We run assembly and test lines for small electrical goods in our own plants, and our own technicians repair them.
We need an electric linear actuator, with a table that travels along its body, to shuttle fixtures between stations.

1. Volume: 1,000 a year.
2. Motion: 500 mm stroke, horizontal, 25 kg payload, 2 m/s top speed. A full stroke with full load takes 0.6 s at most, once every 3 s.
3. Emergency stop: full load from full speed within 150 mm.
4. Static moments on the table: 207 N·m in roll, 110 N·m in pitch.
5. It returns to a position within 0.1 mm either way.
6. Bearings, guide and drive parts last 10,000 km of travel.
7. It takes our stock servo motor: 400 W, 200 V, 3,000 rpm, 1.27 N·m rated, 3.8 N·m peak. The motor has a 60 mm square flange and is 98.5 mm long, with a 50 mm pilot, four M5 screws on a 70 mm circle and a 14 x 30 mm shaft with a 5 mm key.
8. Limits: 950 mm long, 105 mm wide without leads, 240 mm high, 10 kg. The table's top is at most 75 mm above the machine bed.
9. Bed: M6 threads in two rows 76 mm apart at 200 mm pitch. Two 6 mm pins stand on the centre line 400 mm apart, each 101 mm past a pair of threads.
10. Fixtures: four M8 threads, 60 mm along by 58 mm across, with a 6 mm pin midway on each long side.
11. Surroundings: dry, 5 to 40 °C, with board and fibre dust that must stay out of the guide. No liquids.
12. It finds its zero without added switches, and survives running against either end at 0.2 m/s with full load.
13. Repair: a motor change leaves the rest of the drive's setting alone. Adjustment for wear is possible with the actuator bolted down.
14. The maker is a machining and assembly shop. It can pay for extrusion dies and small moulds, but not for large casting tools.

# The design

**What 25 kg at 2 m/s asks of the motor**

Table, belt and the rotor's share add about 2 kg to the payload, so 27 kg moves.

- Stopping within 150 mm takes 2²/(2 × 0.15) = 13.3 m/s², or 360 N.
- At 12 m/s² (324 N) the ramps take 0.167 s each and the full stroke 0.42 s.
- Once every 3 s, that is 324 × √(0.333/3) = 108 N on average, before friction.

The motor is given, so travel per turn is the free choice. At 3,000 rpm, 2 m/s needs at least 40 mm a turn. For 360 N from 3.8 N·m it may be at most 2π × 3.8/360 = 66 mm. A pulley of 18 teeth at 3 mm pitch gives 54 mm: 2,222 rpm at 2 m/s, 148 N rated and 440 N peak. No gearbox is needed.

**Layout: a belt on edge under an upright motor**

| Choice | Option | At the brief's limits | Result |
|---|---|---|---|
| Drive | Ball screw | 20 mm lead needs 6,000 rpm; 40 mm needs all 3,000 | no speed in reserve |
| | Toothed belt, 54 mm a turn | 2,222 rpm, 440 N | taken |
| Motor | Lying across, belt flat | half pulley 13 + motor 98.5 = 111.5 mm to one side of centre; 105 allowed in all | out |
| | Upright, belt on edge | 92 wide, 215 high | taken |
| Pulley | On the motor's shaft | tooth roots at 14.03 mm, shaft 14 mm: no wall left | out |
| | On its own bearings, with a coupling | belt keeps its tension when the motor goes | taken |
| Guide | Ordinary 20 mm rail with block, 28 high | table top at 79 mm; 75 allowed | out |
| | Wide low rail and blocks, 17 high | table top at 68 mm | taken |
| Dust cover | Bellows folding to a sixth | about 100 mm more at each end: over 1,000 mm long | out |
| | Steel band through the table | adds no length | taken |

The upright motor has a price. The table's middle stops 101 mm from the tower, or 95.5 mm with the bumper flat, so a fixture can't reach further that way.

**Body, rail and table**

The body is 678 long: 500 of stroke, 167 over table and belt holders, and 5.5 at each end for overtravel and bumper. The 33 mm wide rail lies against a milled edge. Two blocks sit between kerbs on the table's feet.

In roll, each foot takes 207,000/53 = 3.9 kN. One thin section of the table is the 4.9 mm web on each side of the belt channel's roof. It sees up to about 130 MPa if the blocks give the feet no sideways support. Another is the 3.8 mm floor of the band's tunnel, beside the neck: 207,000/58 × 13.5 = 48,200 N·mm on 240 mm³ is 200 MPa, if the fixture doesn't stiffen the top. The body's 6063-T6 may yield at 170 MPa, so the table is 6082-T6, good for 250 MPa. That alloy is harder to extrude, and the die maker has to confirm the tunnel's 2.5 mm roof. In the body, the 3.5 mm floor beside the rail is the thin section, and its stress is still to be calculated. All three need a proof load.

**Belt, pulleys and tension**

The belt is a 25 mm wide 3GT with steel cords, good for 500 N at the teeth against our 440 N. Each strand is set to 290 N within 10%. The tight strand then sees at most 319 + 440 = 759 N, of 850 N allowed. The supplier has to confirm both ratings.

Near the motor, the short strand goes slack above about 270 N of thrust. The estimate is 1 mm of slack at peak, too little to jump a tooth. This is to be tested.

A belt wrongly set to 500 N a strand loads a pulley with 2 × 500 + 440 = 1,440 N. Over 35 mm between bearings that is 12,600 N·mm: 129 MPa in the idler's 10 mm shaft, which yields at about 205, and 46 MPa in the drive pulley's core, at 240. The belt itself could see 940 N, over its 850 N, so tension must be read before the first run. The bearings are 6901 at the drive and 6900 at the idler. For a 6900 rated at 2,700 N, (2,700/290)³ million turns of 54 mm give 43,600 km.

The idler drops into its holder as one cartridge. A bolt in the end face draws the holder outward, with room for 4 mm each way, and a screw in the side locks it. The belt's pull presses both end pieces onto the body.

A jaw coupling rated at 12.5 N·m carries the motor's 3.8 N·m.

**Keeping dust out with a loose band**

A 40 x 0.1 mm strip of magnetic stainless steel lies on magnet strips in the body's lips. It arches through the table over two acetal rods, and the cap's nose on each side lays it down. Away from the clamps, its tightest bend is drawn with a radius of 106 mm: 200,000 × 0.1/(2 × 106) = 94 MPa. A loose band bends less evenly than that. The estimate is at most 135 MPa, beside a clamp at the ends of the stroke.

**Running into the ends**

A urethane bumper in each end piece stands 2.5 mm proud. The load at 0.2 m/s brings 0.5 × 27 × 0.2² = 0.5 J, and the motor pushing at peak adds 440 × 0.0025 = 1.1 J. The bumper takes about 2 J by estimate. After that, the belt holder itself lands on the end piece.

**Materials and processes at 1,000 a year**

Seven pieces are cut from extrusions, and only the cap and bushing need moulds.

| Piece | Material | Process |
|---|---|---|
| Body, motor cover | aluminium 6063-T6 | extruded, machined, anodised |
| Table | aluminium 6082-T6 | extruded, machined, anodised |
| End block, pulley housing, motor mount | aluminium 6063-T6 | extruded, machined, painted |
| Belt stoppers | aluminium 6063-T6 | toothed extrusion, cut and faced |
| Return flange | aluminium 6061-T6 | milled, painted |
| Idler holder | aluminium 6061-T6 | milled |
| Drive and idler pulleys | aluminium 6061-T6 | pulley bar, turned or reamed |
| Drive flanges, idler spacers, bearing retainer | aluminium 6061-T6 | turned |
| Idler shaft | stainless steel 303 | turned |
| Belt holders | steel 11SMnPb30 | milled, zinc plated |
| Band clamps | stainless steel 304 | laser-cut |
| End block cover, lid | aluminium 5052-H32 | laser-cut |
| Band guide caps | acetal | moulded |
| Band sliders | acetal | cut from rod |
| Cable bushing | NBR | moulded |
| Bumpers | TPU | cut from cord |

Rail, blocks, belt, band, magnets, bearings, coupling, motor and screws are bought.

**Leads**

Nothing electric travels. The two motor leads run down inside the cover and out through one bushing, with a tie on each against pulling.

**Assembly and repair**

1. Screw the rail to the body and slide the carriage on.
2. Build idler and drive shaft into their end pieces on the bench.
3. Thread the belt and feed it round both pulleys, then screw on the end pieces.
4. Fit the stoppers, set the tension and lock the idler.
5. Thread the band, fit the caps and clamp the band without pulling it.
6. Fit coupling, mount, motor, leads and cover.

For a motor change, lid and cover come off, four M5 screws come out, and the motor lifts away with its half of the coupling.

**Check against the brief**

1. Volume: not shown; seven dies and two small moulds suit 1,000 a year, but the shop's hours per actuator must be worked out.
2. Motion: met by calculation; 500 mm, 25 kg, 2 m/s, 0.42 s, 108 N of 148 N before friction, if the covered motor keeps its rating (11).
3. Stop: to be tested; 440/27 = 16.3 m/s² gives 123 mm, which leaves the driver and its stop circuit only 13 ms to react; their delays have to be added up before release.
4. Moments: to be tested in roll, at the table's webs and tunnel floor and at the body's floor; by calculation the tunnel floor sees 200 MPa of the 250 MPa that its alloy bears. Each guide block takes 104 N·m in roll and 110,000/53 = 2.1 kN in pitch; its static ratings are needed from the supplier. A peak stop, 25 × 16.3 = 408 N, reaches the pitch limit when the payload's centre is 270 mm above the rail.
5. Position within 0.1 mm: to be tested.
6. Life: not shown; the four bearings as a set reach about 13,800 km by estimate, but 10,400 km with strands at 319 N, thrust not counted. Thrust must go into that sum, and the guide's life be calculated from its dynamic rating; belt and guide to be tested.
7. Motor: met; the mount has the 50 mm bore and M5 threads on 70 mm, the hub a 14 mm bore and 5 mm keyway.
8. Limits: met; 847.5 long over the screw heads, 92 wide over the bushing, 215.4 high, under 9 kg, table top at 68.
9. Bed: met in hole pattern, for pins that stand up to 5 mm high; the buyer has yet to give their height.
10. Fixtures: threads met at 60 x 58 mm. The table has a 6 mm hole and slot, 7 mm deep, but no pins: ask the buyer whether the fixtures carry them. The M8 screws may reach 13 mm in and no further, since the body lies 1.2 mm below the threads.
11. Surroundings: dust sealing, and motor heat under the cover at 40 °C, to be tested.
12. Zero and overrun: it homes on a bumper; 1.6 J against an estimated 2 J, to be tested. The bumpers can't stop a full-speed crash of 54 J, which the driver's limits must prevent.
13. Repair: met for the motor and for adjustment. Tension is set from outside, but reading it means lifting one end of the band.
14. Maker: no castings; the table's die for 6082-T6 to be confirmed.

design.py (build123d, millimetres) builds the pieces and their assembly, and ends with product, the parts list, where each made piece names the folder of its shop programs. Its other words: bodies: what moves as one, the first standing still; joins: how the copies of a body hold; joints: a tree, each at 0 in the pose drawn; flexible: thin and springy; stops: copies that meet at the end of a range; couples: gears, screws, belts and cables; cables: drawn only; order: each copy with the way it comes from, and how far; show: about six seconds of the product at work; stands: false if it is held, hung or bolted down; mounted: what a wall, door or bench holds; bends: pressed aside as the other moves; in_place: wound, tied or threaded where it sits; carries: the load of its use; yearly: how many are made in a year; spec: the ratings, loads, sizes and flows of such a product; drives: what moves each axis; tools: tool points with their payload; tolerances: datums, sizes and fits that matter, by piece. Part 1 of 2:

FILE: design.py
"""Belt-driven rodless slider, frame 40, 500 mm stroke, with an upright 400 W servo.

x runs along the body toward the motor, from the idler end of the extrusion; z = 0 is the mounting face.
"""

import math

from build123d import *


# Threads: coarse pitch, clearance hole, counterbore
PITCH = {3: 0.5, 4: 0.7, 5: 0.8, 6: 1.0, 8: 1.25}
CLEAR = {3: 3.4, 4: 4.5, 5: 5.5, 6: 6.6}
COUNTERBORE = {4: 8, 5: 9.5, 6: 11}
TAP_DEPTH = {3: 10, 4: 11, 5: 13, 6: 13}  # of blind threads
LEAD_IN = 0.4

# Stroke
STROKE = 500
OVERTRAVEL = 3  # to the bumper at either end
TABLE_X = 589  # the table's middle at the motor end of the stroke

# Body
BODY_L, BODY_W, BODY_H = 678, 90, 53.8
UPPER_W, LEDGE_H, UPPER_R, LEDGE_R = 61, 31, 4.5, 2
GROOVE_Z, GROOVE_DEPTH = (9, 26.5), 2  # dovetail for the optional switches
BODY_WALL, FLOOR_T, ROOM_W, ROOM_H, LIP_Z, SLOT_W = 2.5, 3.5, 65, 28.5, 50, 33
SEAT_Z, DATUM_H, PAD_W = 5.5, 1.5, 40  # rail seat and its datum edge
BASE_HOLES = [(18 + 200 * k, side * 38) for k in range(4) for side in (-1, 1)]  # M6 clearance, 200 x 76
BASE_PIN, PIN_SLOT, BASE_PIN_X = 6, 7, (119, 519)  # 6 H9 hole and slot in the mounting face
PORT_Y, PORT_Z = 37.5, (8.5, 23.5)
PORTS = [(side * PORT_Y, z) for side in (-1, 1) for z in PORT_Z]
END_PORTS = [(-PORT_Y, PORT_Z[0]), (PORT_Y, PORT_Z[1])]
PORT_THREAD, END_SCREW_L, END_SCREW_IN = 11, 75, 9
DOWEL, DOWEL_IN, DOWEL_DEPTH, DOWEL_TIGHT, DOWEL_FREE = 4, 6, 7, 3.98, 4.1
DOWELS = [(side * PORT_Y, sum(PORT_Z) / 2) for side in (-1, 1)]

# Seal band, its magnets and clamps
BAND_W, BAND_Z, BAND_RECESS_W = 40, 53.3, 41
BAND_T = 0.1  # hard-rolled and magnetic
BAND_CROWN, BAND_PEEL = 64, 6  # how high the untensioned band arches, and how far ahead of a cap it leaves the magnets
BAND_PAST = 10.5  # beyond each end of the body
STRIP_W, STRIP_T, STRIP_SEAT = 3, 1.5, 1.7  # magnet strips, sunk below the band
CLAMP_L, CLAMP_W, CLAMP_T, CLAMP_R, CLAMP_X, CLAMP_Y, CLAMP_THREAD = 54, 8, 1.5, 1.5, 6.5, 23, 7.5

# Guide: wide four-row profile rail, size 17
RAIL_L, RAIL_W, RAIL_H, RAIL_PITCH, RAIL_ROWS, RAIL_GRIP = 630, 33, 8.6, 40, 18, 3.3
RAIL_HOLES = [(RAIL_PITCH * (k - 7.5), side * RAIL_ROWS / 2) for k in range(16) for side in (-1, 1)]
GUIDE_H, BLOCK_L, BLOCK_STEEL_L, BLOCK_W, BLOCK_FLANGE = 17, 51, 38, 60, 5.5
BLOCK_X = (-26.5, 26.5)
BLOCK_HOLES = [(x, y) for x in (-13, 13) for y in (-26.5, 26.5)]

# Table
TABLE_L, TABLE_W, TABLE_TOP, TABLE_UNDER, TABLE_R = 106, 74, 68, 55, 1.5
WORK_Y = 29
WORK_HOLES = [(x, y) for x in (-30, 30) for y in (-WORK_Y, WORK_Y)]  # M8, 60 x 58
WORK_PIN, WORK_PIN_DEPTH = 6, 7  # 6 H9 hole and slot
FOOT_Z, FOOT_T, LEG_W, SHOULDER_Z, NECK_W = SEAT_Z + GUIDE_H, 5, 48, 49, 31
FOOT_W, BLOCK_SEAT, KERB_H = 63.5, 60.1, 1.5  # a kerb on each foot holds the blocks against yaw
CHANNEL_W, CHANNEL_Z = 21.5, 50  # both belt strands pass here
TUNNEL_W, TUNNEL_Z, TUNNEL_R = 42, (58.8, 65.5), 0.8  # the band passes here
SLIDER_D, SLIDER_L, SLIDER_Z, SLIDER_SLOT = 3, 48, 57.8, 3.1
MAGNET_L, MAGNET_T, MAGNET_H = 10, 5, 10  # one hangs under each foot, level with the groove of the optional switches
MAGNET_Y, MAGNET_SLOT, MAGNET_IN = 27, 5.1, 3

# Band guide caps
CAP_L, CAP_H = 32, 12.7
CAP_WALL, CAP_SEAT, CAP_RIB = 2, 2.2, 1
HORN_L, HORN_Y, HORN_R = 29, 35.5, 2.5
RAMP_X, RAMP_END_H, RAMP_Y, RAMP_FLOOR_Y = 3.5, 7.5, 21.3, 19.5
CAP_SCREW_Y, CAP_SCREW_Z, CAP_ACCESS = 27, 6.5, 6.3
NOSE_DROP, NOSE_W = 1.2, 38  # the nose lays the band down
CAP_DRAFT, CAP_INSIDE_R = 0.6, 0.5
CAP_CORE_DRAFT, CAP_SHUT_OFF = 1, 3

# Belt drive: 3GT profile, 3 mm pitch, 18 teeth, 54 mm a turn
BELT_PITCH, TEETH, BELT_W, BELT_Z = 3, 18, 25, 36
LEAD = BELT_PITCH * TEETH
BELT_TENSION = 290  # newtons in each strand, within 10%; the steel cords stretch too little to let a tooth jump at peak thrust
OVER_TENSION = 500  # newtons in each strand of a belt that is set far too tight, which the pulleys must bear as well
BELT_IN, BELT_OUT = 8.25, 9.5  # land and back, from a pulley's axis
TOOTH_H, TOOTH_R = 1.14, 0.85  # the 3GT belt's round tooth, 1.82 wide at its root
GROOVE_H, GROOVE_R, GROOVE_FLANK, GROOVE_TIP = 1.2, 0.95, 12, 0.3  # the 3GT groove of pulleys and stoppers, 0.06 clear of that tooth
PULLEY_D, PULLEY_W = 16.43, 26
FLANGE_D, FLANGE_T, FLANGE_HUB, FLANGE_TAPER = 21, 1, 0.5, 0.3
SPAN = PULLEY_W + 2 * (FLANGE_T + FLANGE_HUB)  # between the bearings of either pulley
MOTOR_X, CENTRES = 724, 756
IDLER_X = MOTOR_X - CENTRES
WINDOW_W, WINDOW_H, WINDOW_R = 23, SPAN, 4.25
END_PLAY = 0.3  # of either pulley with its bearings

# Belt holders and stoppers
HOLDER_L, HOLDER_FLOOR, HOLDER_BACK, HOLDER_LIP, HOLDER_LIP_H = 30.5, 6.5, 26, 2.5, 5
HOLDER_SCREWS, HOLDER_SINK = [(-18, 26.5), (-18, 43.5)], 5  # the heads lie under the face that meets the bumper
BELT_LEAD_IN = 1
STOPPER_L, STOPPER_BACK, STOPPER_TEETH, STOPPERS_APART = 28, 3, 9, 45 * BELT_PITCH
HOLDER_CHANNEL = STOPPER_BACK + 0.3
STOPPER_SCREWS = [(-8, -2), (8, -2)]

# Bumpers: one takes the peak thrust in 1 mm, and 2 J in its 2.5 mm of travel; then the belt holder's whole face lands on the end piece
BUMPER_D, BUMPER_L, BUMPER_AT = 12, 12, (-20, 35)
BUMPER_HOLE, BUMPER_IN, BUMPER_ROOM, BUMPER_FREE = 11.2, 9.5, 15, 6.5  # gripped at its foot, and free to bulge above: the seat has room for all of it

# End block and idler
RISE, EDGE_R = 1, 2.5  # the end pieces stand clear of the mounting face
END_L, END_H, NOTCH_L, END_EDGE = 66, 60, 11, 1
TENSION_Z = 33
POCKET_X, POCKET_L, POCKET_W, POCKET_R = -37, 48, 30, 7.5
RELIEF_W, RELIEF_TOP = 15, 58.2  # the pocket's roof keeps the upper bearing in, and clears the turning shaft
RECESS_X, RECESS_L, RECESS_W, RECESS_Z, RECESS_R = -36, 54, 48, 9, 5.5
END_COVER_T, END_COVER_PLAY, END_COVER_SCREWS = 3, 0.6, [(x, y) for x in (-20, 20) for y in (-19.5, 19.5)]
YOKE_BACK, YOKE_NOSE, YOKE_W, YOKE_R, YOKE_WINDOW = 24, 14, 29.6, 6.5, 21.5  # the idler holder
YOKE_WINDOW_R = 2.75  # in holder and end block: the corners clear a belt that runs against a flange, with the idler at either end of its play
YOKE_PLAY = 0.1  # between cover and roof: the belt can tip the idler by 0.15 degrees at most
POCKET_Y = (YOKE_W - POCKET_W) / 2  # the holder lies against the wall that its locking screw draws it to
LOCK_X, LOCK_Z, LOCK_SINK, LOCK_RECESS = -15, 45, 8.5, 11
TAKE_UP = 4  # each way; tensioning the belt takes 1
IDLER_BEARING = (10, 22, 6)  # 6900
IDLER_SHOULDER, IDLER_HUB, IDLER_HEAD_T = 19, 13, 1
IDLER_BORE, IDLER_SHAFT_D = 10.02, 9.99

# Tower
RETURN_T, EAR_H, EAR_Y = 12, 64.5, 30
EAR_GAP = 0.5  # between the ears and the motor mount, which only its spigot locates
TOWER_X, TOWER_L, TOWER_R = BODY_L + RETURN_T, 85.5, 3
TOWER_FRONT = TOWER_X - MOTOR_X  # from the motor's axis
TOWER_REAR = TOWER_FRONT + TOWER_L
HOUSING_H, MOUNT_H, COVER_H, LID_T = 56, 45, 110, 2
MOTOR_SEAT, MOTOR_SEAT_R, MOTOR_SEAT_H = (62, 73), 3, 10  # raised inside the cover, so that the motor's shaft ends above the spider
COVER_Z = HOUSING_H + MOUNT_H
MOTOR_Z = COVER_Z + MOTOR_SEAT_H
DRIVE_BEARING = (12, 24, 6)  # 6901
LIP_D, DRIVE_HUB, DRIVE_FLANGE_BORE = 20.5, 15, 11.98
DRIVE_SEAT, DRIVE_END, DRIVE_END_L = 12.01, 9.99, 10  # tight in the bearings, a sliding fit in the coupling
PILOT_D, PILOT_H, MOTOR_CIRCLE = 50, 3, 70  # the standard 60 mm servo flange, with four M5
MOTOR_SHAFT, MOTOR_SHAFT_L = 14, 30
SPIGOT_D, SPIGOT_H, RETAINER_PILOT, MOUNT_SINK = 49.96, 2.5, 23.95, 15.5
HOLLOW_X, HOLLOW_L, HOLLOW_W, HOLLOW_DEPTH, HOLLOW_R = 37, 21, 58, 50, 7.5
RETAINER_D, RETAINER_ROOM, RETAINER_T, RETAINER_CIRCLE, RETAINER_RELIEF = 44, 45, 4, 34, 1.5
EARTH_AT, EARTH_W, EARTH_SINK = (36, 46), 11, 3.2  # M4 frame earth, in a bare recess that lets its lug out to the side
CROSS_X, CROSS_Y, CROSS_R = (58, 24), (15.5, 80), 2  # lightening arms of the mount's profile
MOUNT_WINDOW_X, MOUNT_WINDOW = 42, (13, 46)
CORNER_IN = 4
COVER_WALL, CORNER_BOSS, CORNER_CHANNEL = 2, 7.4, 3.9
CORNERS = [(x, side * (BODY_W / 2 - CORNER_IN)) for x in (TOWER_FRONT + CORNER_IN, TOWER_REAR - CORNER_IN) for side in (-1, 1)]

# Motor, coupling and leads
MOTOR_W, MOTOR_L, MOTOR_FLANGE_T, ENCODER_L = 60, 98.5, 7, 28
HUB_D, HUB_L, HUB_BORE, JAW_GAP, JAW_L, JAW_IN = 32, 10.3, 10, 11.4, 10.5, 20
HUB_SCREW_R, HUB_SEAT = 11.5, 3.5
SPIDER_T, SPIDER_BORE = 11.1, 10.5  # over the soft pips on its faces
DRIVE_KEY, MOTOR_KEY = (3, 8, 1.8), (5, 20, 3)  # DIN 6885 A: width, length, depth in the shaft
KEY_TIGHT = 0.02  # P9
LEAD_D, LEAD_X, LEAD_Y, LEAD_Z = 6, 35, (-9, 9), (8, 18)  # power, encoder
OUTLET_Z = (42, 75)
NOTCH_W, BUSH_FLANGE, BUSH_HOLE = 12, 2, 5.4
BUSH_SLIT = 0.5  # as moulded; the bushing opens to take the leads, and the cover's notch presses it shut on them
TIE_W, TIE_T, TIE_HEAD = 2.5, 1, 4.5  # a tie on each lead bears on the bushing from inside
PLUG_X, PLUG_Y, PLUG_L = 735, (70, 92), 24

UP, DOWN = (Align.CENTER, Align.CENTER, Align.MIN), (Align.CENTER, Align.CENTER, Align.MAX)
PX, NX, PY, NY, PZ, NZ = (1, 0, 0), (-1, 0, 0), (0, 1, 0), (0, -1, 0), (0, 0, 1), (0, 0, -1)


def polar(diameter, *angles):
    return [(diameter / 2 * math.cos(math.radians(a)), diameter / 2 * math.sin(math.radians(a))) for a in angles]


MOTOR_HOLES = polar(MOTOR_CIRCLE, 45, 135, 225, 315)
MOUNT_HOLES = polar(MOTOR_CIRCLE, 60, 120, 240, 300)
RETAINER_HOLES = polar(RETAINER_CIRCLE, 45, 135, 225, 315)
LOWER_BEARING_Z, UPPER_BEARING_Z = BELT_Z - SPAN / 2 - DRIVE_BEARING[2], BELT_Z + SPAN / 2
BEARING_TOP = UPPER_BEARING_Z + DRIVE_BEARING[2]
YOKE_TOP = BEARING_TOP + END_PLAY
POCKET_TOP = YOKE_TOP + YOKE_PLAY
BELT_EDGE = BELT_Z - BELT_W / 2
HOLDER_X = (TABLE_L + HOLDER_L) / 2
STOPPER_HOLES = [(x + HOLDER_X - STOPPERS_APART / 2, y) for x, y in STOPPER_SCREWS]  # a quarter tooth off the middle: turned over, a stopper shifts its end of the belt by half a tooth
MOTOR_SHAFT_END = MOTOR_Z - MOTOR_SHAFT_L
UPPER_HUB_Z, HUB_Z = MOTOR_SHAFT_END + HUB_L, MOTOR_SHAFT_END - JAW_GAP - HUB_L
SHAFT_TOP = HUB_Z + DRIVE_END_L
DRIVE_KEY_Z, MOTOR_KEY_Z = HUB_Z + DRIVE_END_L / 2, MOTOR_SHAFT_END + MOTOR_KEY[1] / 2 + 1
TOWER_SCREW_X = BODY_L - END_SCREW_IN + END_SCREW_L


def facing(x, y, z, normal=PZ):
    """A place on a face, with z along the face's outward normal."""
    return Plane((x, y, z), z_dir=normal).location


def both_sides(half):
    """A symmetric outline from the corners of its right half, listed from the bottom up."""
    return half + [(-u, v, r) for u, v, r in reversed(half)]


def outline(corners, plane=Plane.XY):
    """A sketch through corners (u, v, radius), counterclockwise."""
    with BuildSketch(plane) as sketch:
        Polygon(*[c[:2] for c in corners], align=None)
        for u, v, r in corners:
            if r:
                fillet(sketch.vertices().sort_by_distance((u, v, 0))[0], r)
    return sketch.sketch


def turned(points):
    """The half section (radius, z) of a round piece."""
    return outline([(r, z, 0) for r, z in points], Plane.XZ)


def bore(d, depth, lead_in=0):
    """A flat-bottomed hole at each active location."""
    Cylinder(d / 2, depth, align=DOWN, mode=Mode.SUBTRACT)
    if lead_in:
        Cone(d / 2, d / 2 + lead_in, lead_in, align=DOWN, mode=Mode.SUBTRACT)


def core_hole(size, depth=None):
    """The tap drill and its depth: a blind thread is drilled three pitches deeper than it is tapped."""
    return round(size - PITCH[size] + 0.01, 1), (depth or TAP_DEPTH.get(size, 0)) + 3 * PITCH[size]


def tapped(size, depth=None):
    """A blind metric thread at each active location."""
    bore(size, depth or TAP_DEPTH[size])
    bore(*core_hole(size, depth))


def tooth_groove():
    """A 3GT groove, sunk toward -x from a land at x = 0."""
    flank = math.radians(GROOVE_FLANK)
    apex = GROOVE_R - GROOVE_H - GROOVE_R / math.sin(flank)
    mouth = (GROOVE_H - apex) * math.tan(flank)
    return outline([(apex, 0, GROOVE_R), (GROOVE_H, -mouth, 0), (GROOVE_H, mouth, 0)])


# Body


def body_corners(stock=0):
    """The extruded section (y, z); stock is what the rail seat and its datum edge have before milling."""
    side, upper, groove, strip = BODY_W / 2, UPPER_W / 2, BODY_W / 2 - GROOVE_DEPTH, SLOT_W / 2 + STRIP_W
    right = [
        (side, 0, 1), (side, GROOVE_Z[0] + 0.5, 0.4), (groove, GROOVE_Z[0], 0.4), (groove, GROOVE_Z[1], 0.4), (side, GROOVE_Z[1] - 0.5, 0.4),
        (side, LEDGE_H, LEDGE_R), (upper, LEDGE_H, 1), (upper, BODY_H, UPPER_R),
        (BAND_RECESS_W / 2, BODY_H, 0), (BAND_RECESS_W / 2, BAND_Z, 0), (strip, BAND_Z, 0), (strip, BAND_Z - STRIP_SEAT, 0),
        (SLOT_W / 2, BAND_Z - STRIP_SEAT, 0.4), (SLOT_W / 2, LIP_Z, 0.4),
        (upper - BODY_WALL, LIP_Z, 2), (upper - BODY_WALL, ROOM_H, 1), (ROOM_W / 2, ROOM_H, 1), (ROOM_W / 2, FLOOR_T, 1.5), (PAD_W / 2, FLOOR_T, 0.8),
    ]
    edge, seat = RAIL_W / 2 - stock, SEAT_Z + stock
    pad = [(PAD_W / 2, SEAT_Z + DATUM_H, 0.5), (edge, SEAT_Z + DATUM_H, 0), (edge, seat, 0), (-PAD_W / 2, seat, 0)]
    return right + pad + [(-y, z, r) for y, z, r in reversed(right)]


def make_body():
    with BuildPart() as body:
        extrude(outline(body_corners(), Plane.YZ), BODY_L, dir=PX)
        with BuildSketch(Plane.YZ):
            with Locations(*PORTS):
                Circle((6 - PITCH[6]) / 2)
        extrude(amount=BODY_L, mode=Mode.SUBTRACT)
        with Locations(*[(x, y, LEDGE_H) for x, y in BASE_HOLES]):
            bore(CLEAR[6], LEDGE_H)
        with Locations(*[(BODY_L / 2 + x, y, SEAT_Z) for x, y in RAIL_HOLES]):
            bore(4, SEAT_Z)
        with BuildSketch():
            with Locations((BASE_PIN_X[1], 0)):
                Circle(BASE_PIN / 2)
            with Locations((BASE_PIN_X[0], 0)):
                SlotOverall(PIN_SLOT, BASE_PIN)
        extrude(amount=SEAT_Z, mode=Mode.SUBTRACT)
        with Locations(*[facing(0, y, z, NX) for y, z in END_PORTS], *[facing(BODY_L, y, z, PX) for y, z in PORTS]):
            bore(6, PORT_THREAD)
        with Locations(*[facing(x, y, z, way) for y, z in DOWELS for x, way in ((0, NX), (BODY_L, PX))]):
            bore(DOWEL_TIGHT, DOWEL_DEPTH, LEAD_IN)
    return body.part


# The band has no tension: it leaves the magnets 6 ahead of one cap's nose, arches over both sliders, 1.4 clear of the tunnel's roof,
# and comes down 6 beyond the other nose. It is bent from -40 to +110 MPa, and to +135 beside a clamp: under half the strip's fatigue limit.
SLIDER_X = (TABLE_L - SLIDER_D) / 2
BAND_FOOT = TABLE_L / 2 + CAP_L + BAND_PEEL
BAND_ANGLE = 2 * math.degrees(math.atan((BAND_CROWN - BAND_Z) / BAND_FOOT))
BAND_RISE = BAND_CROWN - SLIDER_Z - SLIDER_D / 2
ARCH_R = (SLIDER_X**2 + BAND_RISE**2) / (2 * BAND_RISE) + SLIDER_D / 2
FOOT_R = BAND_FOOT / math.sin(math.radians(BAND_ANGLE)) - ARCH_R
BAND_ENDS = (-BAND_PAST - TABLE_X, BODY_L + BAND_PAST - TABLE_X)


def make_seal_band():
    with BuildPart() as band:
        with BuildSketch(Plane.XZ):
            with BuildLine():
                for z in (0, BAND_T):
                    run = Line((BAND_ENDS[0], z), (-BAND_FOOT, z))
                    run = JernArc(run @ 1, run % 1, FOOT_R - z, BAND_ANGLE)
                    run = JernArc(run @ 1, run % 1, ARCH_R + z, -2 * BAND_ANGLE)
                    run = JernArc(run @ 1, run % 1, FOOT_R - z, BAND_ANGLE)
                    Line(run @ 1, (BAND_ENDS[1], z))
                for x in BAND_ENDS:
                    Line((x, 0), (x, BAND_T))
            make_face()
        extrude(amount=BAND_W / 2, both=True)
    return band.part


def make_band_clamp():
    with BuildPart() as clamp:
        with BuildSketch():
            RectangleRounded(CLAMP_W, CLAMP_L, CLAMP_R)
            with Locations((0, -CLAMP_Y), (0, CLAMP_Y)):
                Circle(CLEAR[3] / 2, mode=Mode.SUBTRACT)
        extrude(amount=CLAMP_T)
    return clamp.part


# Table


def table_corners(stock=0):
    """The extruded section (y, z); stock is what the top and the blocks' seat have before milling."""
    return both_sides([
        (CHANNEL_W / 2, CHANNEL_Z, 1.5), (CHANNEL_W / 2, FOOT_Z - stock, 0), (BLOCK_SEAT / 2 - stock, FOOT_Z - stock, 0),
        (BLOCK_SEAT / 2 - stock, FOOT_Z - KERB_H, 0), (FOOT_W / 2, FOOT_Z - KERB_H, 0.5), (FOOT_W / 2, FOOT_Z + FOOT_T, 0.5),
        (LEG_W / 2, FOOT_Z + FOOT_T, 0.5), (LEG_W / 2, SHOULDER_Z, 1), (NECK_W / 2, SHOULDER_Z, 1), (NECK_W / 2, TABLE_UNDER, 1),
        (TABLE_W / 2, TABLE_UNDER, 0.8), (TABLE_W / 2, TABLE_TOP + stock, 0),
    ])


def make_table():
    with BuildPart() as table:
        extrude(outline(table_corners(), Plane.YZ), TABLE_L / 2, both=True)
        fillet(table.edges().filter_by(Axis.X).group_by(Axis.Z)[-1], TABLE_R)
        with BuildSketch(Plane.YZ):
            with Locations((0, sum(TUNNEL_Z) / 2)):
                RectangleRounded(TUNNEL_W, TUNNEL_Z[1] - TUNNEL_Z[0], TUNNEL_R)
        extrude(amount=TABLE_L / 2, both=True, mode=Mode.SUBTRACT)
        with Locations(*[(x, y, TABLE_TOP) for x, y in WORK_HOLES]):
            bore(8, TABLE_TOP - TABLE_UNDER)
        with Locations((0, -WORK_Y, TABLE_TOP)):
            bore(WORK_PIN, WORK_PIN_DEPTH, LEAD_IN)
        with BuildSketch(Plane.XY.offset(TABLE_TOP)):
            with Locations((0, WORK_Y)):
                SlotOverall(PIN_SLOT, WORK_PIN, rotation=90)
        extrude(amount=-WORK_PIN_DEPTH, mode=Mode.SUBTRACT)
        with Locations(*[(at + x, y, FOOT_Z + FOOT_T) for at in BLOCK_X for x, y in BLOCK_HOLES]):
            bore(3, FOOT_T)
        for end, way in ((-TABLE_L / 2, NX), (TABLE_L / 2, PX)):
            with Locations(*[facing(end, y, z, way) for y, z in HOLDER_SCREWS]):
                tapped(4)
            with Locations(*[facing(end, y, TABLE_UNDER + CAP_SCREW_Z, way) for y in (-CAP_SCREW_Y, CAP_SCREW_Y)]):
                tapped(3)
            with BuildSketch(Plane.YZ.offset(end)):
                with Locations((0, SLIDER_Z)):
                    SlotCenterToCenter(SLIDER_L, SLIDER_SLOT)
            extrude(amount=SLIDER_SLOT, both=True, mode=Mode.SUBTRACT)
        with BuildSketch(Plane.XY.offset(FOOT_Z)):
            with Locations((0, -MAGNET_Y), (0, MAGNET_Y)):
                SlotCenterToCenter(MAGNET_L, MAGNET_SLOT)
        extrude(amount=MAGNET_IN, mode=Mode.SUBTRACT)
    return table.part


def cap_room(behind=0):
    """What the mould's core leaves hollow in a cap: the band's room under the ramp, and the two horns."""
    slope = (CAP_H - RAMP_END_H) / (CAP_L - RAMP_X)
    roof, inner = CAP_H - CAP_WALL, TUNNEL_W / 2 + CAP_RIB
    horn = [(CAP_SEAT, inner, 0.8), (CAP_L - CAP_WALL - 0.5, inner, 0.8), (HORN_L - CAP_WALL + 0.4, HORN_Y - CAP_WALL, 0.8), (CAP_SEAT, TABLE_W / 2 - CAP_WALL - 0.2, 0.8)]
    with BuildPart() as room:
        extrude(outline([(-behind, -TUNNEL_W / 2, 0), (CAP_L - CAP_WALL, -TUNNEL_W / 2, 0.8), (CAP_L - CAP_WALL, TUNNEL_W / 2, 0.8), (-behind, TUNNEL_W / 2, 0)]), roof, taper=CAP_SHUT_OFF)
        split(bisect_by=Plane((RAMP_X, 0, roof), z_dir=(slope, 0, 1)), keep=Keep.BOTTOM)
        extrude(outline(horn), roof, taper=CAP_CORE_DRAFT)
        mirror(about=Plane.XZ)
        fillet(room.edges().filter_by(lambda e: min(v.Z for v in e.vertices()) > 1 and max(v.X for v in e.vertices()) > 0), CAP_INSIDE_R)
    return room.part


def cap_skin():
    """A cap's outside above the table's lower edge."""
    slope = (CAP_H - RAMP_END_H) / (CAP_L - RAMP_X)
    right = [(0, -TABLE_W / 2, 0), (HORN_L, -HORN_Y, HORN_R), (CAP_L, -RAMP_Y - 0.5, 0)]
    with BuildPart() as ramp:
        extrude(outline(both_sides([(RAMP_FLOOR_Y, RAMP_END_H, 0), (RAMP_Y, CAP_H, 0)]), Plane.YZ), CAP_L, dir=PX)
        split(bisect_by=Plane((RAMP_X, 0, CAP_H), z_dir=(slope, 0, 1)), keep=Keep.TOP)
        fillet(ramp.edges().sort_by(SortBy.LENGTH).filter_by(lambda e: RAMP_END_H + 1 < e.center().Z < CAP_H - 1 and e.center().X < CAP_L - 1), CAP_INSIDE_R)
    with BuildPart() as skin:
        extrude(outline(right + [(x, -y, r) for x, y, r in reversed(right)]), CAP_H, taper=CAP_DRAFT)
        fillet(skin.edges().group_by(Axis.Z)[-1].filter_by(lambda e: e.center().X > 1 and abs(e.center().Y) > 1), TABLE_R)
        add(ramp.part, mode=Mode.SUBTRACT)
    return skin.part


def cap_screw_ways(past=1):
    """The two stepped holes along a cap's horns, with the mould's draft; past is how far they run on outside."""
    wide, narrow = CAP_ACCESS / 2, CLEAR[3] / 2
    way = turned([(0, 0), (narrow, 0), (narrow, CAP_SEAT), (wide - 0.25, CAP_SEAT), (wide, CAP_L), (wide, CAP_L + past), (0, CAP_L + past)])
    with BuildPart() as pin:
        revolve(way)
    return [facing(0, y, CAP_SCREW_Z, PX) * pin.part for y in (-CAP_SCREW_Y, CAP_SCREW_Y)]


def make_band_guide_cap():
    with BuildPart() as cap:
        add(cap_skin())
        add(cap_room(behind=1), mode=Mode.SUBTRACT)
        nose = [(CAP_L - CAP_WALL, 0, 0), (CAP_L - CAP_WALL + 0.1, -NOSE_DROP, 0.8), (CAP_L - 0.1, -NOSE_DROP, 0.8), (CAP_L, 0, 0)]
        extrude(outline(nose, Plane.XZ), NOSE_W / 2, both=True)
        add(cap_screw_ways(), mode=Mode.SUBTRACT)
    return cap.part


def make_band_slider():
    with BuildPart() as slider:
        Cylinder(SLIDER_D / 2, SLIDER_L)
    return slider.part


def holder_corners():
    """The belt holder's section (y, z): the belt stands on its floor, with its back to the tall wall; wall and lip have lead-ins."""
    back, lip = HOLDER_CHANNEL, HOLDER_CHANNEL + HOLDER_LIP
    return [
        (-HOLDER_BACK, -HOLDER_FLOOR, 0), (lip, -HOLDER_FLOOR, 0), (lip, HOLDER_LIP_H, 0), (back + BELT_LEAD_IN, HOLDER_LIP_H, 0), (back, HOLDER_LIP_H - BELT_LEAD_IN, 0),
        (back, 0, 0), (-BELT_OUT, 0, 0), (-BELT_OUT, BELT_W - BELT_LEAD_IN, 0), (-BELT_OUT - BELT_LEAD_IN, BELT_W, 0), (-HOLDER_BACK, BELT_W, 0),
    ]


def make_belt_holder():
    with BuildPart() as holder:
        extrude(outline(holder_corners(), Plane.YZ), HOLDER_L / 2, both=True)
        with Locations(*[facing(side * HOLDER_L / 2, y, z - BELT_EDGE, (side, 0, 0)) for side in (-1, 1) for y, z in HOLDER_SCREWS]):
            bore(CLEAR[4], HOLDER_L / 2)
            bore(COUNTERBORE[4], HOLDER_SINK)
        with Locations(*STOPPER_SCREWS):
            bore(4, HOLDER_FLOOR)
    return holder.part


def stopper_section():
    """The stopper's extruded section, with a groove for each of nine belt teeth."""
    half = STOPPER_L / 2
    with BuildSketch() as section:
        add(outline([(-half, -BELT_IN, 0), (half, -BELT_IN, 0), (half, STOPPER_BACK, 1), (-half, STOPPER_BACK, 1)]))
        with Locations((0, -BELT_IN)), GridLocations(BELT_PITCH, 0, STOPPER_TEETH, 1):
            add(tooth_groove(), rotation=-90, mode=Mode.SUBTRACT)
        fillet(section.vertices().group_by(Axis.Y)[0], GROOVE_TIP)
        with Locations(*STOPPER_HOLES):
            Circle(CLEAR[4] / 2, mode=Mode.SUBTRACT)
    return section.sketch


def make_belt_stopper():
    with BuildPart() as stopper:
        extrude(stopper_section(), BELT_W, dir=PZ)
    return stopper.part


def make_bumper():
    with BuildPart() as bumper:
        Cylinder(BUMPER_D / 2, BUMPER_L, align=UP)
    return bumper.part


# Pulleys


def toothed_section():
    """The pulley bar: 18 grooves for the 3GT belt, with rounded tips."""
    with BuildSketch() as section:
        Circle(PULLEY_D / 2)
        with PolarLocations(PULLEY_D / 2, TEETH):
            add(tooth_groove(), mode=Mode.SUBTRACT)
        fillet(section.vertices().group_by(lambda v: round(math.hypot(v.X, v.Y), 2))[-1], GROOVE_TIP)
    return section.sketch


def drive_shaft_points():
    """Half section of the drive pulley's shaft: two bearing seats, and a thinner end whose shoulder stops the coupling's hub."""
    seat, end = DRIVE_SEAT / 2, DRIVE_END / 2
    return [
        (0, LOWER_BEARING_Z), (seat - LEAD_IN, LOWER_BEARING_Z), (seat, LOWER_BEARING_Z + LEAD_IN), (seat, HUB_Z - LEAD_IN), (seat - LEAD_IN, HUB_Z),
        (end, HUB_Z), (end, SHAFT_TOP - LEAD_IN), (end - LEAD_IN, SHAFT_TOP), (0, SHAFT_TOP),
    ]


def keyway(key, shaft, z, tight=KEY_TIGHT):
    """A closed keyway on the +x side of a shaft."""
    width, length, depth = key
    with BuildSketch(Plane.YZ.offset(shaft / 2 - depth)) as slot:
        with Locations((0, z)):
            SlotOverall(length, width - tight, rotation=90)
    return slot.sketch


def make_drive_pulley():
    with BuildPart() as pulley:
        revolve(turned(drive_shaft_points()))
        extrude(Pos(Z=BELT_Z) * toothed_section(), PULLEY_W / 2, both=True)
        extrude(keyway(DRIVE_KEY, HUB_BORE, DRIVE_KEY_Z), DRIVE_KEY[0], mode=Mode.SUBTRACT)
    return pulley.part


def flange_points(hole, hub):
    """Half section of a belt flange; z = 0 lies against the teeth, and the hub meets the bearing's inner ring."""
    top = FLANGE_T + FLANGE_HUB
    return [(hole / 2 + 0.3, 0), (PULLEY_D / 2 + 0.5, 0), (FLANGE_D / 2, FLANGE_TAPER), (FLANGE_D / 2, FLANGE_T), (hub / 2, FLANGE_T), (hub / 2, top), (hole / 2, top), (hole / 2, 0.3)]


def make_drive_flange():
    with BuildPart() as flange:
        revolve(turned(flange_points(DRIVE_FLANGE_BORE, DRIVE_HUB)))
    return flange.part


def make_idler_spacer():
    with BuildPart() as spacer:
        revolve(turned(flange_points(IDLER_BORE, IDLER_HUB)))
    return spacer.part


def make_idler_pulley():
    with BuildPart() as pulley:
        extrude(toothed_section(), PULLEY_W / 2, both=True)
        with Locations(facing(0, 0, PULLEY_W / 2), facing(0, 0, -PULLEY_W / 2, NZ)):
            bore(IDLER_BORE, PULLEY_W / 2, LEAD_IN)
    return pulley.part


IDLER_SHAFT_L = SPAN + 2 * IDLER_BEARING[2] - 0.5  # short of the lower bearing's face, so that the screw clamps the stack


def make_idler_shaft():
    r, head = IDLER_SHAFT_D / 2, IDLER_HUB / 2
    with BuildPart() as shaft:
        revolve(turned([(0, -IDLER_SHAFT_L), (r - LEAD_IN, -IDLER_SHAFT_L), (r, LEAD_IN - IDLER_SHAFT_L), (r, 0), (head, 0), (head, IDLER_HEAD_T), (0, IDLER_HEAD_T)]))
        with Locations(facing(0, 0, -IDLER_SHAFT_L, NZ)):
            tapped(6)
    return shaft.part


# End block


def end_block_corners():
    side, upper = BODY_W / 2, UPPER_W / 2
    return both_sides([(side, RISE, EDGE_R), (side, LEDGE_H, EDGE_R), (upper, LEDGE_H, 1), (upper, END_H, EDGE_R)])


def belt_window(x, width=WINDOW_W, radius=WINDOW_R):
    with BuildSketch(Plane.YZ.offset(x)) as window:
        with Locations((0, BELT_Z)):
            RectangleRounded(width, WINDOW_H, radius)
    return window.sketch


def bumper_seat():
    """At each active location, the hole that grips a bumper's foot, and the room in which the rest of it bulges."""
    bore(BUMPER_ROOM, BUMPER_FREE)
    with Locations((0, 0, -BUMPER_FREE)):
        bore(BUMPER_HOLE, BUMPER_IN - BUMPER_FREE, LEAD_IN)


def make_end_block():
    with BuildPart() as block:
        extrude(outline(end_block_corners(), Plane.YZ), END_L, dir=NX)
        fillet(block.edges().group_by(Axis.X)[0], END_EDGE)
        with Locations((-NOTCH_L / 2, 0, BAND_Z)):
            Box(NOTCH_L, BODY_W, END_H, align=UP, mode=Mode.SUBTRACT)
        with BuildSketch():
            with Locations((POCKET_X, POCKET_Y)):
                RectangleRounded(POCKET_L, POCKET_W, POCKET_R)
        extrude(amount=POCKET_TOP, mode=Mode.SUBTRACT)
        with BuildSketch():
            with Locations((IDLER_X, 0)):
                SlotCenterToCenter(2 * TAKE_UP, RELIEF_W)
        extrude(amount=RELIEF_TOP, mode=Mode.SUBTRACT)
        for width, depth in ((LOCK_RECESS, LOCK_SINK), (CLEAR[5], UPPER_W / 2)):
            with BuildSketch(Plane.XZ.offset(-UPPER_W / 2)):
                with Locations((IDLER_X + LOCK_X, LOCK_Z)):
                    SlotCenterToCenter(2 * TAKE_UP, width)
            extrude(amount=depth, mode=Mode.SUBTRACT)
        with BuildSketch():
            with Locations((RECESS_X, 0)):
                RectangleRounded(RECESS_L, RECESS_W, RECESS_R)
        extrude(amount=RECESS_Z, mode=Mode.SUBTRACT)
        extrude(belt_window(0, YOKE_WINDOW, YOKE_WINDOW_R), POCKET_X, mode=Mode.SUBTRACT)
        with Locations(*[facing(-END_L, y, z, NX) for y, z in END_PORTS]):
            bore(CLEAR[6], END_L)
        with Locations(facing(-END_L, 0, TENSION_Z, NX)):
            bore(CLEAR[5], END_L + POCKET_X)
        with Locations(*[facing(0, y, z, PX) for y, z in DOWELS]):
            bore(DOWEL_FREE, DOWEL_DEPTH, LEAD_IN)
        with Locations(facing(0, *BUMPER_AT, PX)):
            bumper_seat()
        with Locations((-CLAMP_X, -CLAMP_Y, BAND_Z), (-CLAMP_X, CLAMP_Y, BAND_Z)):
            tapped(3, CLAMP_THREAD)
        with Locations(*[facing(RECESS_X + x, y, RECESS_Z, NZ) for x, y in END_COVER_SCREWS]):
            tapped(3)
    return block.part


def make_end_block_cover():
    with BuildPart() as cover:
        with BuildSketch():
            RectangleRounded(RECESS_L - END_COVER_PLAY, RECESS_W - END_COVER_PLAY, RECESS_R)
            with Locations(*END_COVER_SCREWS):
                Circle(CLEAR[3] / 2, mode=Mode.SUBTRACT)
        extrude(amount=END_COVER_T)
    return cover.part


def make_idler_holder():
    """One bore takes the ready-built idler from above, down to a shoulder; its wall also turns the belt's end round the idler."""
    with BuildPart() as holder:
        with BuildSketch(Plane.XY.offset(RECESS_Z)):
            with Locations(((YOKE_NOSE - YOKE_BACK) / 2, 0)):
                RectangleRounded(YOKE_NOSE + YOKE_BACK, YOKE_W, YOKE_R)
        extrude(amount=YOKE_TOP - RECESS_Z)
        extrude(belt_window(0, YOKE_WINDOW, YOKE_WINDOW_R), YOKE_NOSE, mode=Mode.SUBTRACT)
        with Locations((0, 0, YOKE_TOP)):
            bore(IDLER_BEARING[1], YOKE_TOP - LOWER_BEARING_Z, LEAD_IN)
            bore(IDLER_SHOULDER, YOKE_TOP)
        with Locations(facing(-YOKE_BACK, 0, TENSION_Z, NX)):
            bore(5, YOKE_BACK)
        with Locations(facing(LOCK_X, YOKE_W / 2, LOCK_Z, PY)):
            tapped(5)
    return holder.part


# Tower


def flange_corners():
    side = BODY_W / 2
    return both_sides([(side, RISE, EDGE_R), (side, EAR_H, EDGE_R), (EAR_Y, EAR_H, 0), (EAR_Y, BAND_Z, 0)])


def make_return_flange():
    with BuildPart() as flange:
        extrude(outline(flange_corners(), Plane.YZ), RETURN_T, dir=PX)
        with Locations((RETURN_T, 0, HOUSING_H - EAR_GAP)):
            Box(2 * EAR_GAP, BODY_W, EAR_H, align=UP, mode=Mode.SUBTRACT)
        extrude(belt_window(0), RETURN_T, mode=Mode.SUBTRACT)
        with Locations(*[facing(0, y, z, NX) for y, z in PORTS]):
            bore(CLEAR[6], RETURN_T)
        with Locations(*[facing(0, y, z, NX) for y, z in DOWELS]):
            bore(DOWEL_FREE, RETURN_T, LEAD_IN)
        with Locations(facing(0, *BUMPER_AT, NX)):
            bumper_seat()
        with Locations((CLAMP_X, -CLAMP_Y, BAND_Z), (CLAMP_X, CLAMP_Y, BAND_Z)):
            tapped(3, CLAMP_THREAD)
    return flange.part


def housing_corners(top=HOUSING_H):
    return both_sides([(BODY_W / 2, RISE, EDGE_R), (BODY_W / 2, top, 0)])


def make_pulley_housing():
    with BuildPart() as housing:
        extrude(outline(housing_corners(), Plane.YZ.offset(TOWER_FRONT)), TOWER_L, dir=PX)
        fillet(housing.edges().group_by(Axis.X)[-1].filter_by(lambda e: e.center().Z < HOUSING_H), END_EDGE)
        with Locations((0, 0, HOUSING_H)):
            Cylinder(SPIGOT_D / 2, SPIGOT_H, align=UP)
        chamfer(housing.edges().group_by(Axis.Z)[-1], LEAD_IN)
        with Locations(facing(0, 0, RISE, NZ)):
            bore(RETAINER_ROOM, RECESS_Z - RISE)
            bore(LIP_D, HOUSING_H + SPIGOT_H)
        with Locations(facing(0, 0, RECESS_Z, NZ)):
            bore(DRIVE_BEARING[1], BEARING_TOP + END_PLAY - RECESS_Z, LEAD_IN)
        extrude(belt_window(TOWER_FRONT), -TOWER_FRONT, mode=Mode.SUBTRACT)
        with BuildSketch(Plane.XY.offset(HOUSING_H)):
            with Locations((HOLLOW_X, 0)):
                RectangleRounded(HOLLOW_L, HOLLOW_W, HOLLOW_R)
        extrude(amount=-HOLLOW_DEPTH, mode=Mode.SUBTRACT)
        with Locations(*[facing(TOWER_REAR, y, z, PX) for y, z in PORTS]):
            bore(CLEAR[6], TOWER_L)
            bore(COUNTERBORE[6], TOWER_X + TOWER_L - TOWER_SCREW_X)
        with Locations(*[facing(TOWER_FRONT, y, z, NX) for y, z in DOWELS]):
            bore(DOWEL_FREE, DOWEL_DEPTH, LEAD_IN)
        with Locations(*[(x, y, HOUSING_H) for x, y in MOUNT_HOLES]):
            tapped(5)
        with Locations(*[facing(x, y, RECESS_Z, NZ) for x, y in RETAINER_HOLES]):
            tapped(3)
        with BuildSketch(Plane.YZ.offset(TOWER_REAR)):
            SlotCenterPoint((BODY_W / 2, EARTH_AT[1]), EARTH_AT, EARTH_W)
        extrude(amount=-EARTH_SINK, mode=Mode.SUBTRACT)
        with Locations(facing(TOWER_REAR - EARTH_SINK, *EARTH_AT, PX)):
            tapped(4)
    return housing.part


def retainer_points():
    """Half section of the bearing retainer; z = 0 seats on the housing, and the rim meets the outer ring only."""
    pilot, top = RETAINER_PILOT / 2, LOWER_BEARING_Z - RECESS_Z
    return [(0, -RETAINER_T), (RETAINER_D / 2, -RETAINER_T), (RETAINER_D / 2, 0), (pilot, 0), (pilot, top - LEAD_IN), (pilot - LEAD_IN, top), (LIP_D / 2, top), (LIP_D / 2, top - RETAINER_RELIEF), (0, top - RETAINER_RELIEF)]


def make_bearing_retainer():
    with BuildPart() as retainer:
        revolve(turned(retainer_points()))
        with Locations(*RETAINER_HOLES):
            bore(CLEAR[3], RETAINER_T)
    return retainer.part


def mount_section(stock=0):
    """The mount's extruded section; stock is what its bore has before boring."""
    with BuildSketch() as section:
        with Locations((TOWER_FRONT + TOWER_L / 2, 0)):
            RectangleRounded(TOWER_L, BODY_W, TOWER_R)
        Circle(PILOT_D / 2 - stock, mode=Mode.SUBTRACT)
        RectangleRounded(*CROSS_X, CROSS_R, mode=Mode.SUBTRACT)
        RectangleRounded(*CROSS_Y, CROSS_R, mode=Mode.SUBTRACT)
        with Locations((MOUNT_WINDOW_X, 0)):
            RectangleRounded(*MOUNT_WINDOW, CROSS_R, mode=Mode.SUBTRACT)
    return section.sketch


def make_motor_mount():
    top = MOUNT_H + MOTOR_SEAT_H
    with BuildPart() as mount:
        extrude(mount_section(), top)
        with BuildSketch(Plane.XY.offset(MOUNT_H)):
            Rectangle(2 * TOWER_L, 2 * BODY_W)
            RectangleRounded(*MOTOR_SEAT, MOTOR_SEAT_R, mode=Mode.SUBTRACT)
        extrude(amount=MOTOR_SEAT_H, mode=Mode.SUBTRACT)
        with Locations(facing(0, 0, top), facing(0, 0, 0, NZ)):
            bore(PILOT_D, PILOT_H, LEAD_IN)
        with Locations(*[(x, y, top) for x, y in MOUNT_HOLES]):
            bore(CLEAR[5], top)
            bore(COUNTERBORE[5], MOUNT_SINK)
        with Locations(*[(x, y, top) for x, y in MOTOR_HOLES]):
            tapped(5)
        with Locations(*[(x, y, MOUNT_H) for x, y in CORNERS]):
            tapped(3)
    return mount.part


def cover_section():
    """A thin tube with a screw channel in each corner."""
    with BuildSketch() as section:
        with Locations((TOWER_FRONT + TOWER_L / 2, 0)):
            RectangleRounded(TOWER_L, BODY_W, TOWER_R)
            Rectangle(TOWER_L - 2 * COVER_WALL, BODY_W - 2 * COVER_WALL, mode=Mode.SUBTRACT)
        with Locations(*CORNERS):
            RectangleRounded(CORNER_BOSS, CORNER_BOSS, TOWER_R)
            Circle(CORNER_CHANNEL / 2, mode=Mode.SUBTRACT)
    return section.sketch


def arch(width, plane):
    """The outline of the lead bushing: square at the mount, round over the upper lead."""
    with BuildSketch(plane) as sketch:
        Rectangle(width, LEAD_Z[1], align=(Align.CENTER, Align.MIN))
        with Locations((0, LEAD_Z[1])):
            Circle(width / 2)
    return sketch.sketch


def make_motor_cover():
    with BuildPart() as cover:
        extrude(cover_section(), COVER_H)
        extrude(arch(NOTCH_W, Plane((LEAD_X, BODY_W / 2, 0), x_dir=PX, z_dir=NY)), COVER_WALL, mode=Mode.SUBTRACT)
    return cover.part


def make_cover_lid():
    with BuildPart() as lid:
        with BuildSketch():
            with Locations((TOWER_FRONT + TOWER_L / 2, 0)):
                RectangleRounded(TOWER_L, BODY_W, TOWER_R)
            with Locations(*CORNERS):
                Circle(CLEAR[3] / 2, mode=Mode.SUBTRACT)
        extrude(amount=LID_T)
    return lid.part


def bushing_ways():
    """The two holes for the leads, and the slit that leads up to them."""
    with BuildSketch(Plane.XZ) as ways:
        Rectangle(BUSH_SLIT, LEAD_Z[1], align=(Align.CENTER, Align.MIN))
        with Locations(*[(0, z) for z in LEAD_Z]):
            Circle(BUSH_HOLE / 2)
    return ways.sketch


def make_cable_bushing():
    with BuildPart() as bushing:
        extrude(arch(NOTCH_W + BUSH_SLIT, Plane.XZ), COVER_WALL / 2, both=True)
        extrude(arch(NOTCH_W + 2 * BUSH_FLANGE, Plane.XZ.offset(COVER_WALL / 2)), BUSH_FLANGE)
        mirror(about=Plane.XZ)
        extrude(bushing_ways(), COVER_WALL / 2 + BUSH_FLANGE, both=True, mode=Mode.SUBTRACT)
    return bushing.part


# Bought units


def rail_corners(play=0):
    """The rail's section (y, z), with two raceways on each flank; with play, the way through a block."""
    side, top = RAIL_W / 2 + play, RAIL_H + play
    return both_sides([(side, -play, 0), (side, 3 + play, 0), (side - 1.4, 4.2 + play, 0), (side - 1.4, 5 - play, 0), (side, 6.2 - play, 0), (side, top - 1.2, 0), (side - 1.2, top, 0)])


def make_guide_rail():
    with BuildPart() as rail:
        extrude(outline(rail_corners(), Plane.YZ), RAIL_L / 2, both=True)
        with Locations(*[(x, y, RAIL_H) for x, y in RAIL_HOLES]):
            bore(CLEAR[4], RAIL_H)
            bore(7.5, RAIL_H - RAIL_GRIP)
    return rail.part


def make_guide_block():
    under, waist, side = GUIDE_H - BLOCK_FLANGE, 23, BLOCK_W / 2
    with BuildPart() as block:
        steel = [(waist, 2.5, 0.5), (waist, under, 0.5), (side, under, 0.5), (side, GUIDE_H, 0.5), (11, GUIDE_H, 0), (10.5, GUIDE_H - 0.5, 0)]
        extrude(outline(both_sides(steel), Plane.YZ), BLOCK_STEEL_L / 2, both=True)
        return_caps = [(waist - 0.5, 2.8, 1), (waist - 0.5, GUIDE_H - 0.8, 1)]
        extrude(outline(both_sides(return_caps), Plane.YZ), BLOCK_L / 2, both=True)
        extrude(outline(rail_corners(0.04), Plane.YZ), BLOCK_L / 2, both=True, mode=Mode.SUBTRACT)
        with Locations(*[(x, y, GUIDE_H) for x, y in BLOCK_HOLES]):
            bore(CLEAR[3], BLOCK_FLANGE)
    return block.part


def make_belt():
    middle = BELT_IN - TOOTH_H + TOOTH_R
    with BuildPart() as belt:
        with BuildSketch():
            SlotCenterToCenter(CENTRES, 2 * BELT_OUT)
            SlotCenterToCenter(CENTRES, 2 * BELT_IN, mode=Mode.SUBTRACT)
            teeth = list(GridLocations(BELT_PITCH, 2 * middle, CENTRES // BELT_PITCH, 2))
            wrap = polar(2 * middle, *[360 / TEETH * (k + 0.5) - 90 for k in range(TEETH // 2)])
            with Locations(*teeth, *[(side * (CENTRES / 2 + x), y) for side in (-1, 1) for x, y in wrap]):
                Circle(TOOTH_R)
        extrude(amount=BELT_W / 2, both=True)
    return belt.part


def rotor_points(play=0):
    """Half section of the motor's shaft and rotor, from the flange face; with play, their room in the case."""
    shaft, gap = MOTOR_SHAFT / 2 - 0.005, 8 * play
    journal, core = 7.5 + play, 16 + gap
    return [(0, -MOTOR_SHAFT_L), (shaft - 0.5, -MOTOR_SHAFT_L), (shaft, 0.5 - MOTOR_SHAFT_L), (shaft, -5), (journal, -5), (journal, 16 - play), (core, 16 - play), (core, 64 + play), (journal, 64 + play), (journal, 88 + gap), (0, 88 + gap)]


def make_motor_case():
    with BuildPart() as case:
        with BuildSketch():
            Rectangle(MOTOR_W, MOTOR_W)
            Circle(40, mode=Mode.INTERSECT)
        extrude(amount=MOTOR_L - ENCODER_L)
        with BuildSketch(Plane.XY.offset(MOTOR_L - ENCODER_L)) as encoder_cap:
            Rectangle(MOTOR_W - 2, MOTOR_W - 2)
            chamfer(encoder_cap.vertices(), 9)
        extrude(amount=ENCODER_L)
        fillet(case.edges().group_by(Axis.Z)[-1], 2)
        with BuildSketch(Plane.XY.offset(MOTOR_FLANGE_T)):
            with GridLocations(MOTOR_W - 2, MOTOR_W - 2, 2, 2):
                RectangleRounded(19, 19, 5)
        extrude(amount=MOTOR_L, mode=Mode.SUBTRACT)
        Cylinder(PILOT_D / 2 - 0.01, PILOT_H, align=DOWN)
        with Locations(*[(x, y, MOTOR_FLANGE_T) for x, y in MOTOR_HOLES]):
            bore(CLEAR[5], MOTOR_FLANGE_T)
        with BuildSketch(Plane.YZ.offset(MOTOR_W / 2 - 2)):  # outlets of the power and encoder leads
            with Locations(*zip(LEAD_Y, OUTLET_Z)):
                RectangleRounded(16, 20, 2, align=(Align.CENTER, Align.MIN))
        extrude(amount=13)
        revolve(turned(rotor_points(0.05)), mode=Mode.SUBTRACT)
    return case.part


def make_motor_rotor():
    with BuildPart() as rotor:
        revolve(turned(rotor_points()))
        extrude(keyway(MOTOR_KEY, MOTOR_SHAFT, MOTOR_KEY_Z - MOTOR_Z), MOTOR_KEY[0], mode=Mode.SUBTRACT)
    return rotor.part


def make_key(key, shaft):
    with BuildPart() as part:
        extrude(keyway(key, shaft, 0, tight=0), key[0])
    return part.part


def jaws(count, start):
    """Sectors of 30 degrees between the spider's ring and the coupling's rim."""
    with BuildSketch() as sketch:
        with PolarLocations(0, count, start):
            Polygon((0, 0), *polar(2 * HUB_D, -15, 15), align=None)
        Circle(HUB_D / 2, mode=Mode.INTERSECT)
        Circle(JAW_IN / 2, mode=Mode.SUBTRACT)
    return sketch.sketch

def make_coupling_hub(shaft, key, first_jaw):
    width, _, depth = key
    with BuildPart() as hub:
        Cylinder(HUB_D / 2, HUB_L, align=UP)
        extrude(Pos(Z=HUB_L) * jaws(3, first_jaw), JAW_L, dir=PZ)
        chamfer(hub.edges().group_by(Axis.Z)[-1].filter_by(GeomType.LINE), 1)
        with BuildSketch():
            Circle(shaft / 2)
            Rectangle(shaft / 2 - depth + width + 0.3, width, align=(Align.MIN, Align.CENTER))
            Rectangle(HUB_D, 1, align=(Align.MAX, Align.CENTER))
        extrude(amount=HUB_L + JAW_GAP, mode=Mode.SUBTRACT)
        with Locations(facing(-HUB_SCREW_R, HUB_D / 2, HUB_L / 2, PY)):
            bore(7.4, HUB_D / 2 - HUB_SEAT)
            bore(CLEAR[4], HUB_D / 2)
            bore(4, HUB_D)
    return hub.part


def make_coupling_spider():
    with BuildPart() as spider:
        with BuildSketch():
            Circle(HUB_D / 2 - 0.3)
            Circle(SPIDER_BORE / 2, mode=Mode.SUBTRACT)
            add(jaws(6, 30), mode=Mode.SUBTRACT)
        extrude(amount=SPIDER_T)
    return spider.part


def plug_size(rows, columns):
    return 4.2 * columns + 1.4, 4.2 * rows + 1.4


def make_plug(rows, columns):
    """A latching plug with 4.2 mm between its pins; the lead enters at x = 0."""
    width, height = plug_size(rows, columns)
    with BuildPart() as plug:
        with BuildSketch(Plane.YZ.offset(-PLUG_L)):
            with Locations((0, height / 2)):
                RectangleRounded(width, height, 0.6)
        extrude(amount=PLUG_L)
        with BuildSketch(Plane.YZ.offset(-PLUG_L)):
            with Locations((0, height / 2)), GridLocations(4.2, 4.2, columns, rows):
                Rectangle(3.4, 3.4)
        extrude(amount=10, mode=Mode.SUBTRACT)
        latch = [(-PLUG_L + 2, height, 0), (-12, height, 0), (-12, height + 1.5, 0), (-5, height + 2, 0), (-5, height + 3.2, 0), (-PLUG_L + 6, height + 2.7, 0)]
        extrude(outline(latch, Plane.XZ), 1.7, both=True)
    return plug.part


# Standard parts


def make_screw(size, length, head, high, key, crown):
    """A round-headed screw with a hexagon socket; crown rounds the head."""
    with BuildPart() as screw:
        Cylinder(head / 2, high, align=UP)
        fillet(screw.edges().group_by(Axis.Z)[-1], crown)
        Cylinder(size / 2, length, align=DOWN)
        with BuildSketch(Plane.XY.offset(high)):
            RegularPolygon(key / 2, 6, major_radius=False)
        extrude(amount=-0.55 * high, mode=Mode.SUBTRACT)
    return screw.part


def make_cap_screw(size, length):
    head, key = {3: (5.5, 2.5), 4: (7, 3), 5: (8.5, 4), 6: (10, 5)}[size]
    return make_screw(size, length, head, size, key, size / 10)


def make_button_screw(size, length):
    head, high, key = {3: (5.7, 1.65, 2), 4: (7.6, 2.2, 2.5), 6: (10.5, 3.3, 4)}[size]
    return make_screw(size, length, head, high, key, 0.85 * high)


def make_lid_screw():
    with BuildPart() as screw:
        Cylinder(2.8, 2.4, align=UP)
        fillet(screw.edges().group_by(Axis.Z)[-1], 1.2)
        Cylinder(1.5, 120, align=DOWN)
        with BuildSketch(Plane.XY.offset(2.4)):
            Rectangle(3, 0.7)
            Rectangle(0.7, 3)
        extrude(amount=-1.4, mode=Mode.SUBTRACT)
    return screw.part


def make_tension_bolt():
    with BuildPart() as bolt:
        with BuildSketch():
            RegularPolygon(4, 6, major_radius=False)
        extrude(amount=3.5)
        revolve(turned([(4, 3.5), (5, 2.9), (5, 3.5)]), mode=Mode.SUBTRACT)
        Cylinder(2.5, 20, align=DOWN)
    return bolt.part


def make_ring(inside, outside, high):
    with BuildPart() as ring:
        with BuildSketch():
            Circle(outside / 2)
            Circle(inside / 2, mode=Mode.SUBTRACT)
        extrude(amount=high)
    return ring.part


def make_pin(d, length, edge):
    with BuildPart() as pin:
        Cylinder(d / 2, length, align=UP)
        chamfer(pin.edges().filter_by(GeomType.CIRCLE), edge)
    return pin.part


def make_bearing_rings(size, between):
    inside, outside, width = size
    return make_ring(inside, between, width), make_ring(between + 0.1, outside, width)


def make_cable_tie():
    with BuildPart() as tie:
        with BuildSketch(Plane.XZ):
            Circle(LEAD_D / 2 + TIE_T)
            with Locations((-LEAD_D / 2, 0)):
                Rectangle(TIE_HEAD, TIE_HEAD, align=(Align.MAX, Align.CENTER))
            Circle(LEAD_D / 2, mode=Mode.SUBTRACT)
        extrude(amount=TIE_W)
    return tie.part


def make_seal_magnet():
    with BuildPart() as strip:
        Box(BODY_L - 2, STRIP_W, STRIP_T, align=UP)
    return strip.part


def make_switch_magnet():
    with BuildPart() as magnet:
        Box(MAGNET_L, MAGNET_T, MAGNET_H, align=DOWN)
    return magnet.part


if __name__ == "__main__":
    on_table, tower, idler = Pos(TABLE_X, 0, 0), Pos(MOTOR_X, 0, 0), Pos(IDLER_X, 0, 0)
    table_ends = [on_table, on_table * Rot(Z=180)]
    holders = [on_table * Pos(x, 0, BELT_EDGE) for x in (-HOLDER_X, HOLDER_X)]
    holder_seats = [on_table * facing(side * (TABLE_L / 2 + HOLDER_L - HOLDER_SINK), y, z, (side, 0, 0)) for side in (-1, 1) for y, z in HOLDER_SCREWS]
    belt_ends = [on_table * Pos(-STOPPERS_APART / 2, 0, BELT_EDGE + BELT_W) * Rot(Y=180), on_table * Pos(STOPPERS_APART / 2, 0, BELT_EDGE)]
    clamps = [Pos(x, 0, BAND_Z + BAND_T) for x in (-CLAMP_X, BODY_L + CLAMP_X)]
    bearing_levels = [Pos(Z=LOWER_BEARING_Z), Pos(Z=UPPER_BEARING_Z)]
    pulley_ends = [Pos(Z=BELT_Z - PULLEY_W / 2) * Rot(X=180), Pos(Z=BELT_Z + PULLEY_W / 2)]
    hubs = [tower * Pos(Z=HUB_Z), tower * Pos(Z=UPPER_HUB_Z) * Rot(X=180)]
    shaft_end, lock = idler * facing(0, 0, LOWER_BEARING_Z, NZ), idler * facing(LOCK_X, UPPER_W / 2 - LOCK_SINK, LOCK_Z, PY)
    earth = tower * facing(TOWER_REAR - EARTH_SINK, *EARTH_AT, PX)

    block, cap, slider, holder, stopper = make_guide_block(), make_band_guide_cap(), make_band_slider(), make_belt_holder(), make_belt_stopper()
    clamp, strip, bumper, flange, spacer, tie = make_band_clamp(), make_seal_magnet(), make_bumper(), make_drive_flange(), make_idler_spacer(), make_cable_tie()
    drive_inner, drive_outer = make_bearing_rings(DRIVE_BEARING, 15.8)
    idler_inner, idler_outer = make_bearing_rings(IDLER_BEARING, 13.8)
    short_dowel, long_dowel = make_pin(DOWEL, 2 * DOWEL_IN, 0.4), make_pin(DOWEL, 2 * DOWEL_IN + RETURN_T, 0.4)
    m3x10, m4x8, m4x10, m4x30, m4x35 = (make_cap_screw(*size) for size in ((3, 10), (4, 8), (4, 10), (4, 30), (4, 35)))
    m5x16, m5x50, m6x75 = make_cap_screw(5, 16), make_cap_screw(5, 50), make_cap_screw(6, END_SCREW_L)
    button_m3, lid_screw, magnet = make_button_screw(3, 8), make_lid_screw(), make_switch_magnet()

    assembly = Compound(children=[
        Location() * make_body(),  # Body-1
        *[Pos(BODY_L / 2, side * (SLOT_W + STRIP_W) / 2, BAND_Z - STRIP_SEAT) * strip for side in (-1, 1)],  # Seal magnet
        Pos(BODY_L / 2, 0, SEAT_Z) * make_guide_rail(),  # Guide rail-1
        *[Pos(BODY_L / 2 + x, y, SEAT_Z + RAIL_GRIP) * m4x8 for x, y in RAIL_HOLES],  # Rail screw, thread lock
        on_table * Pos(Z=BAND_Z) * make_seal_band(),  # Seal band-1
        *[place * clamp for place in clamps],  # Band clamp
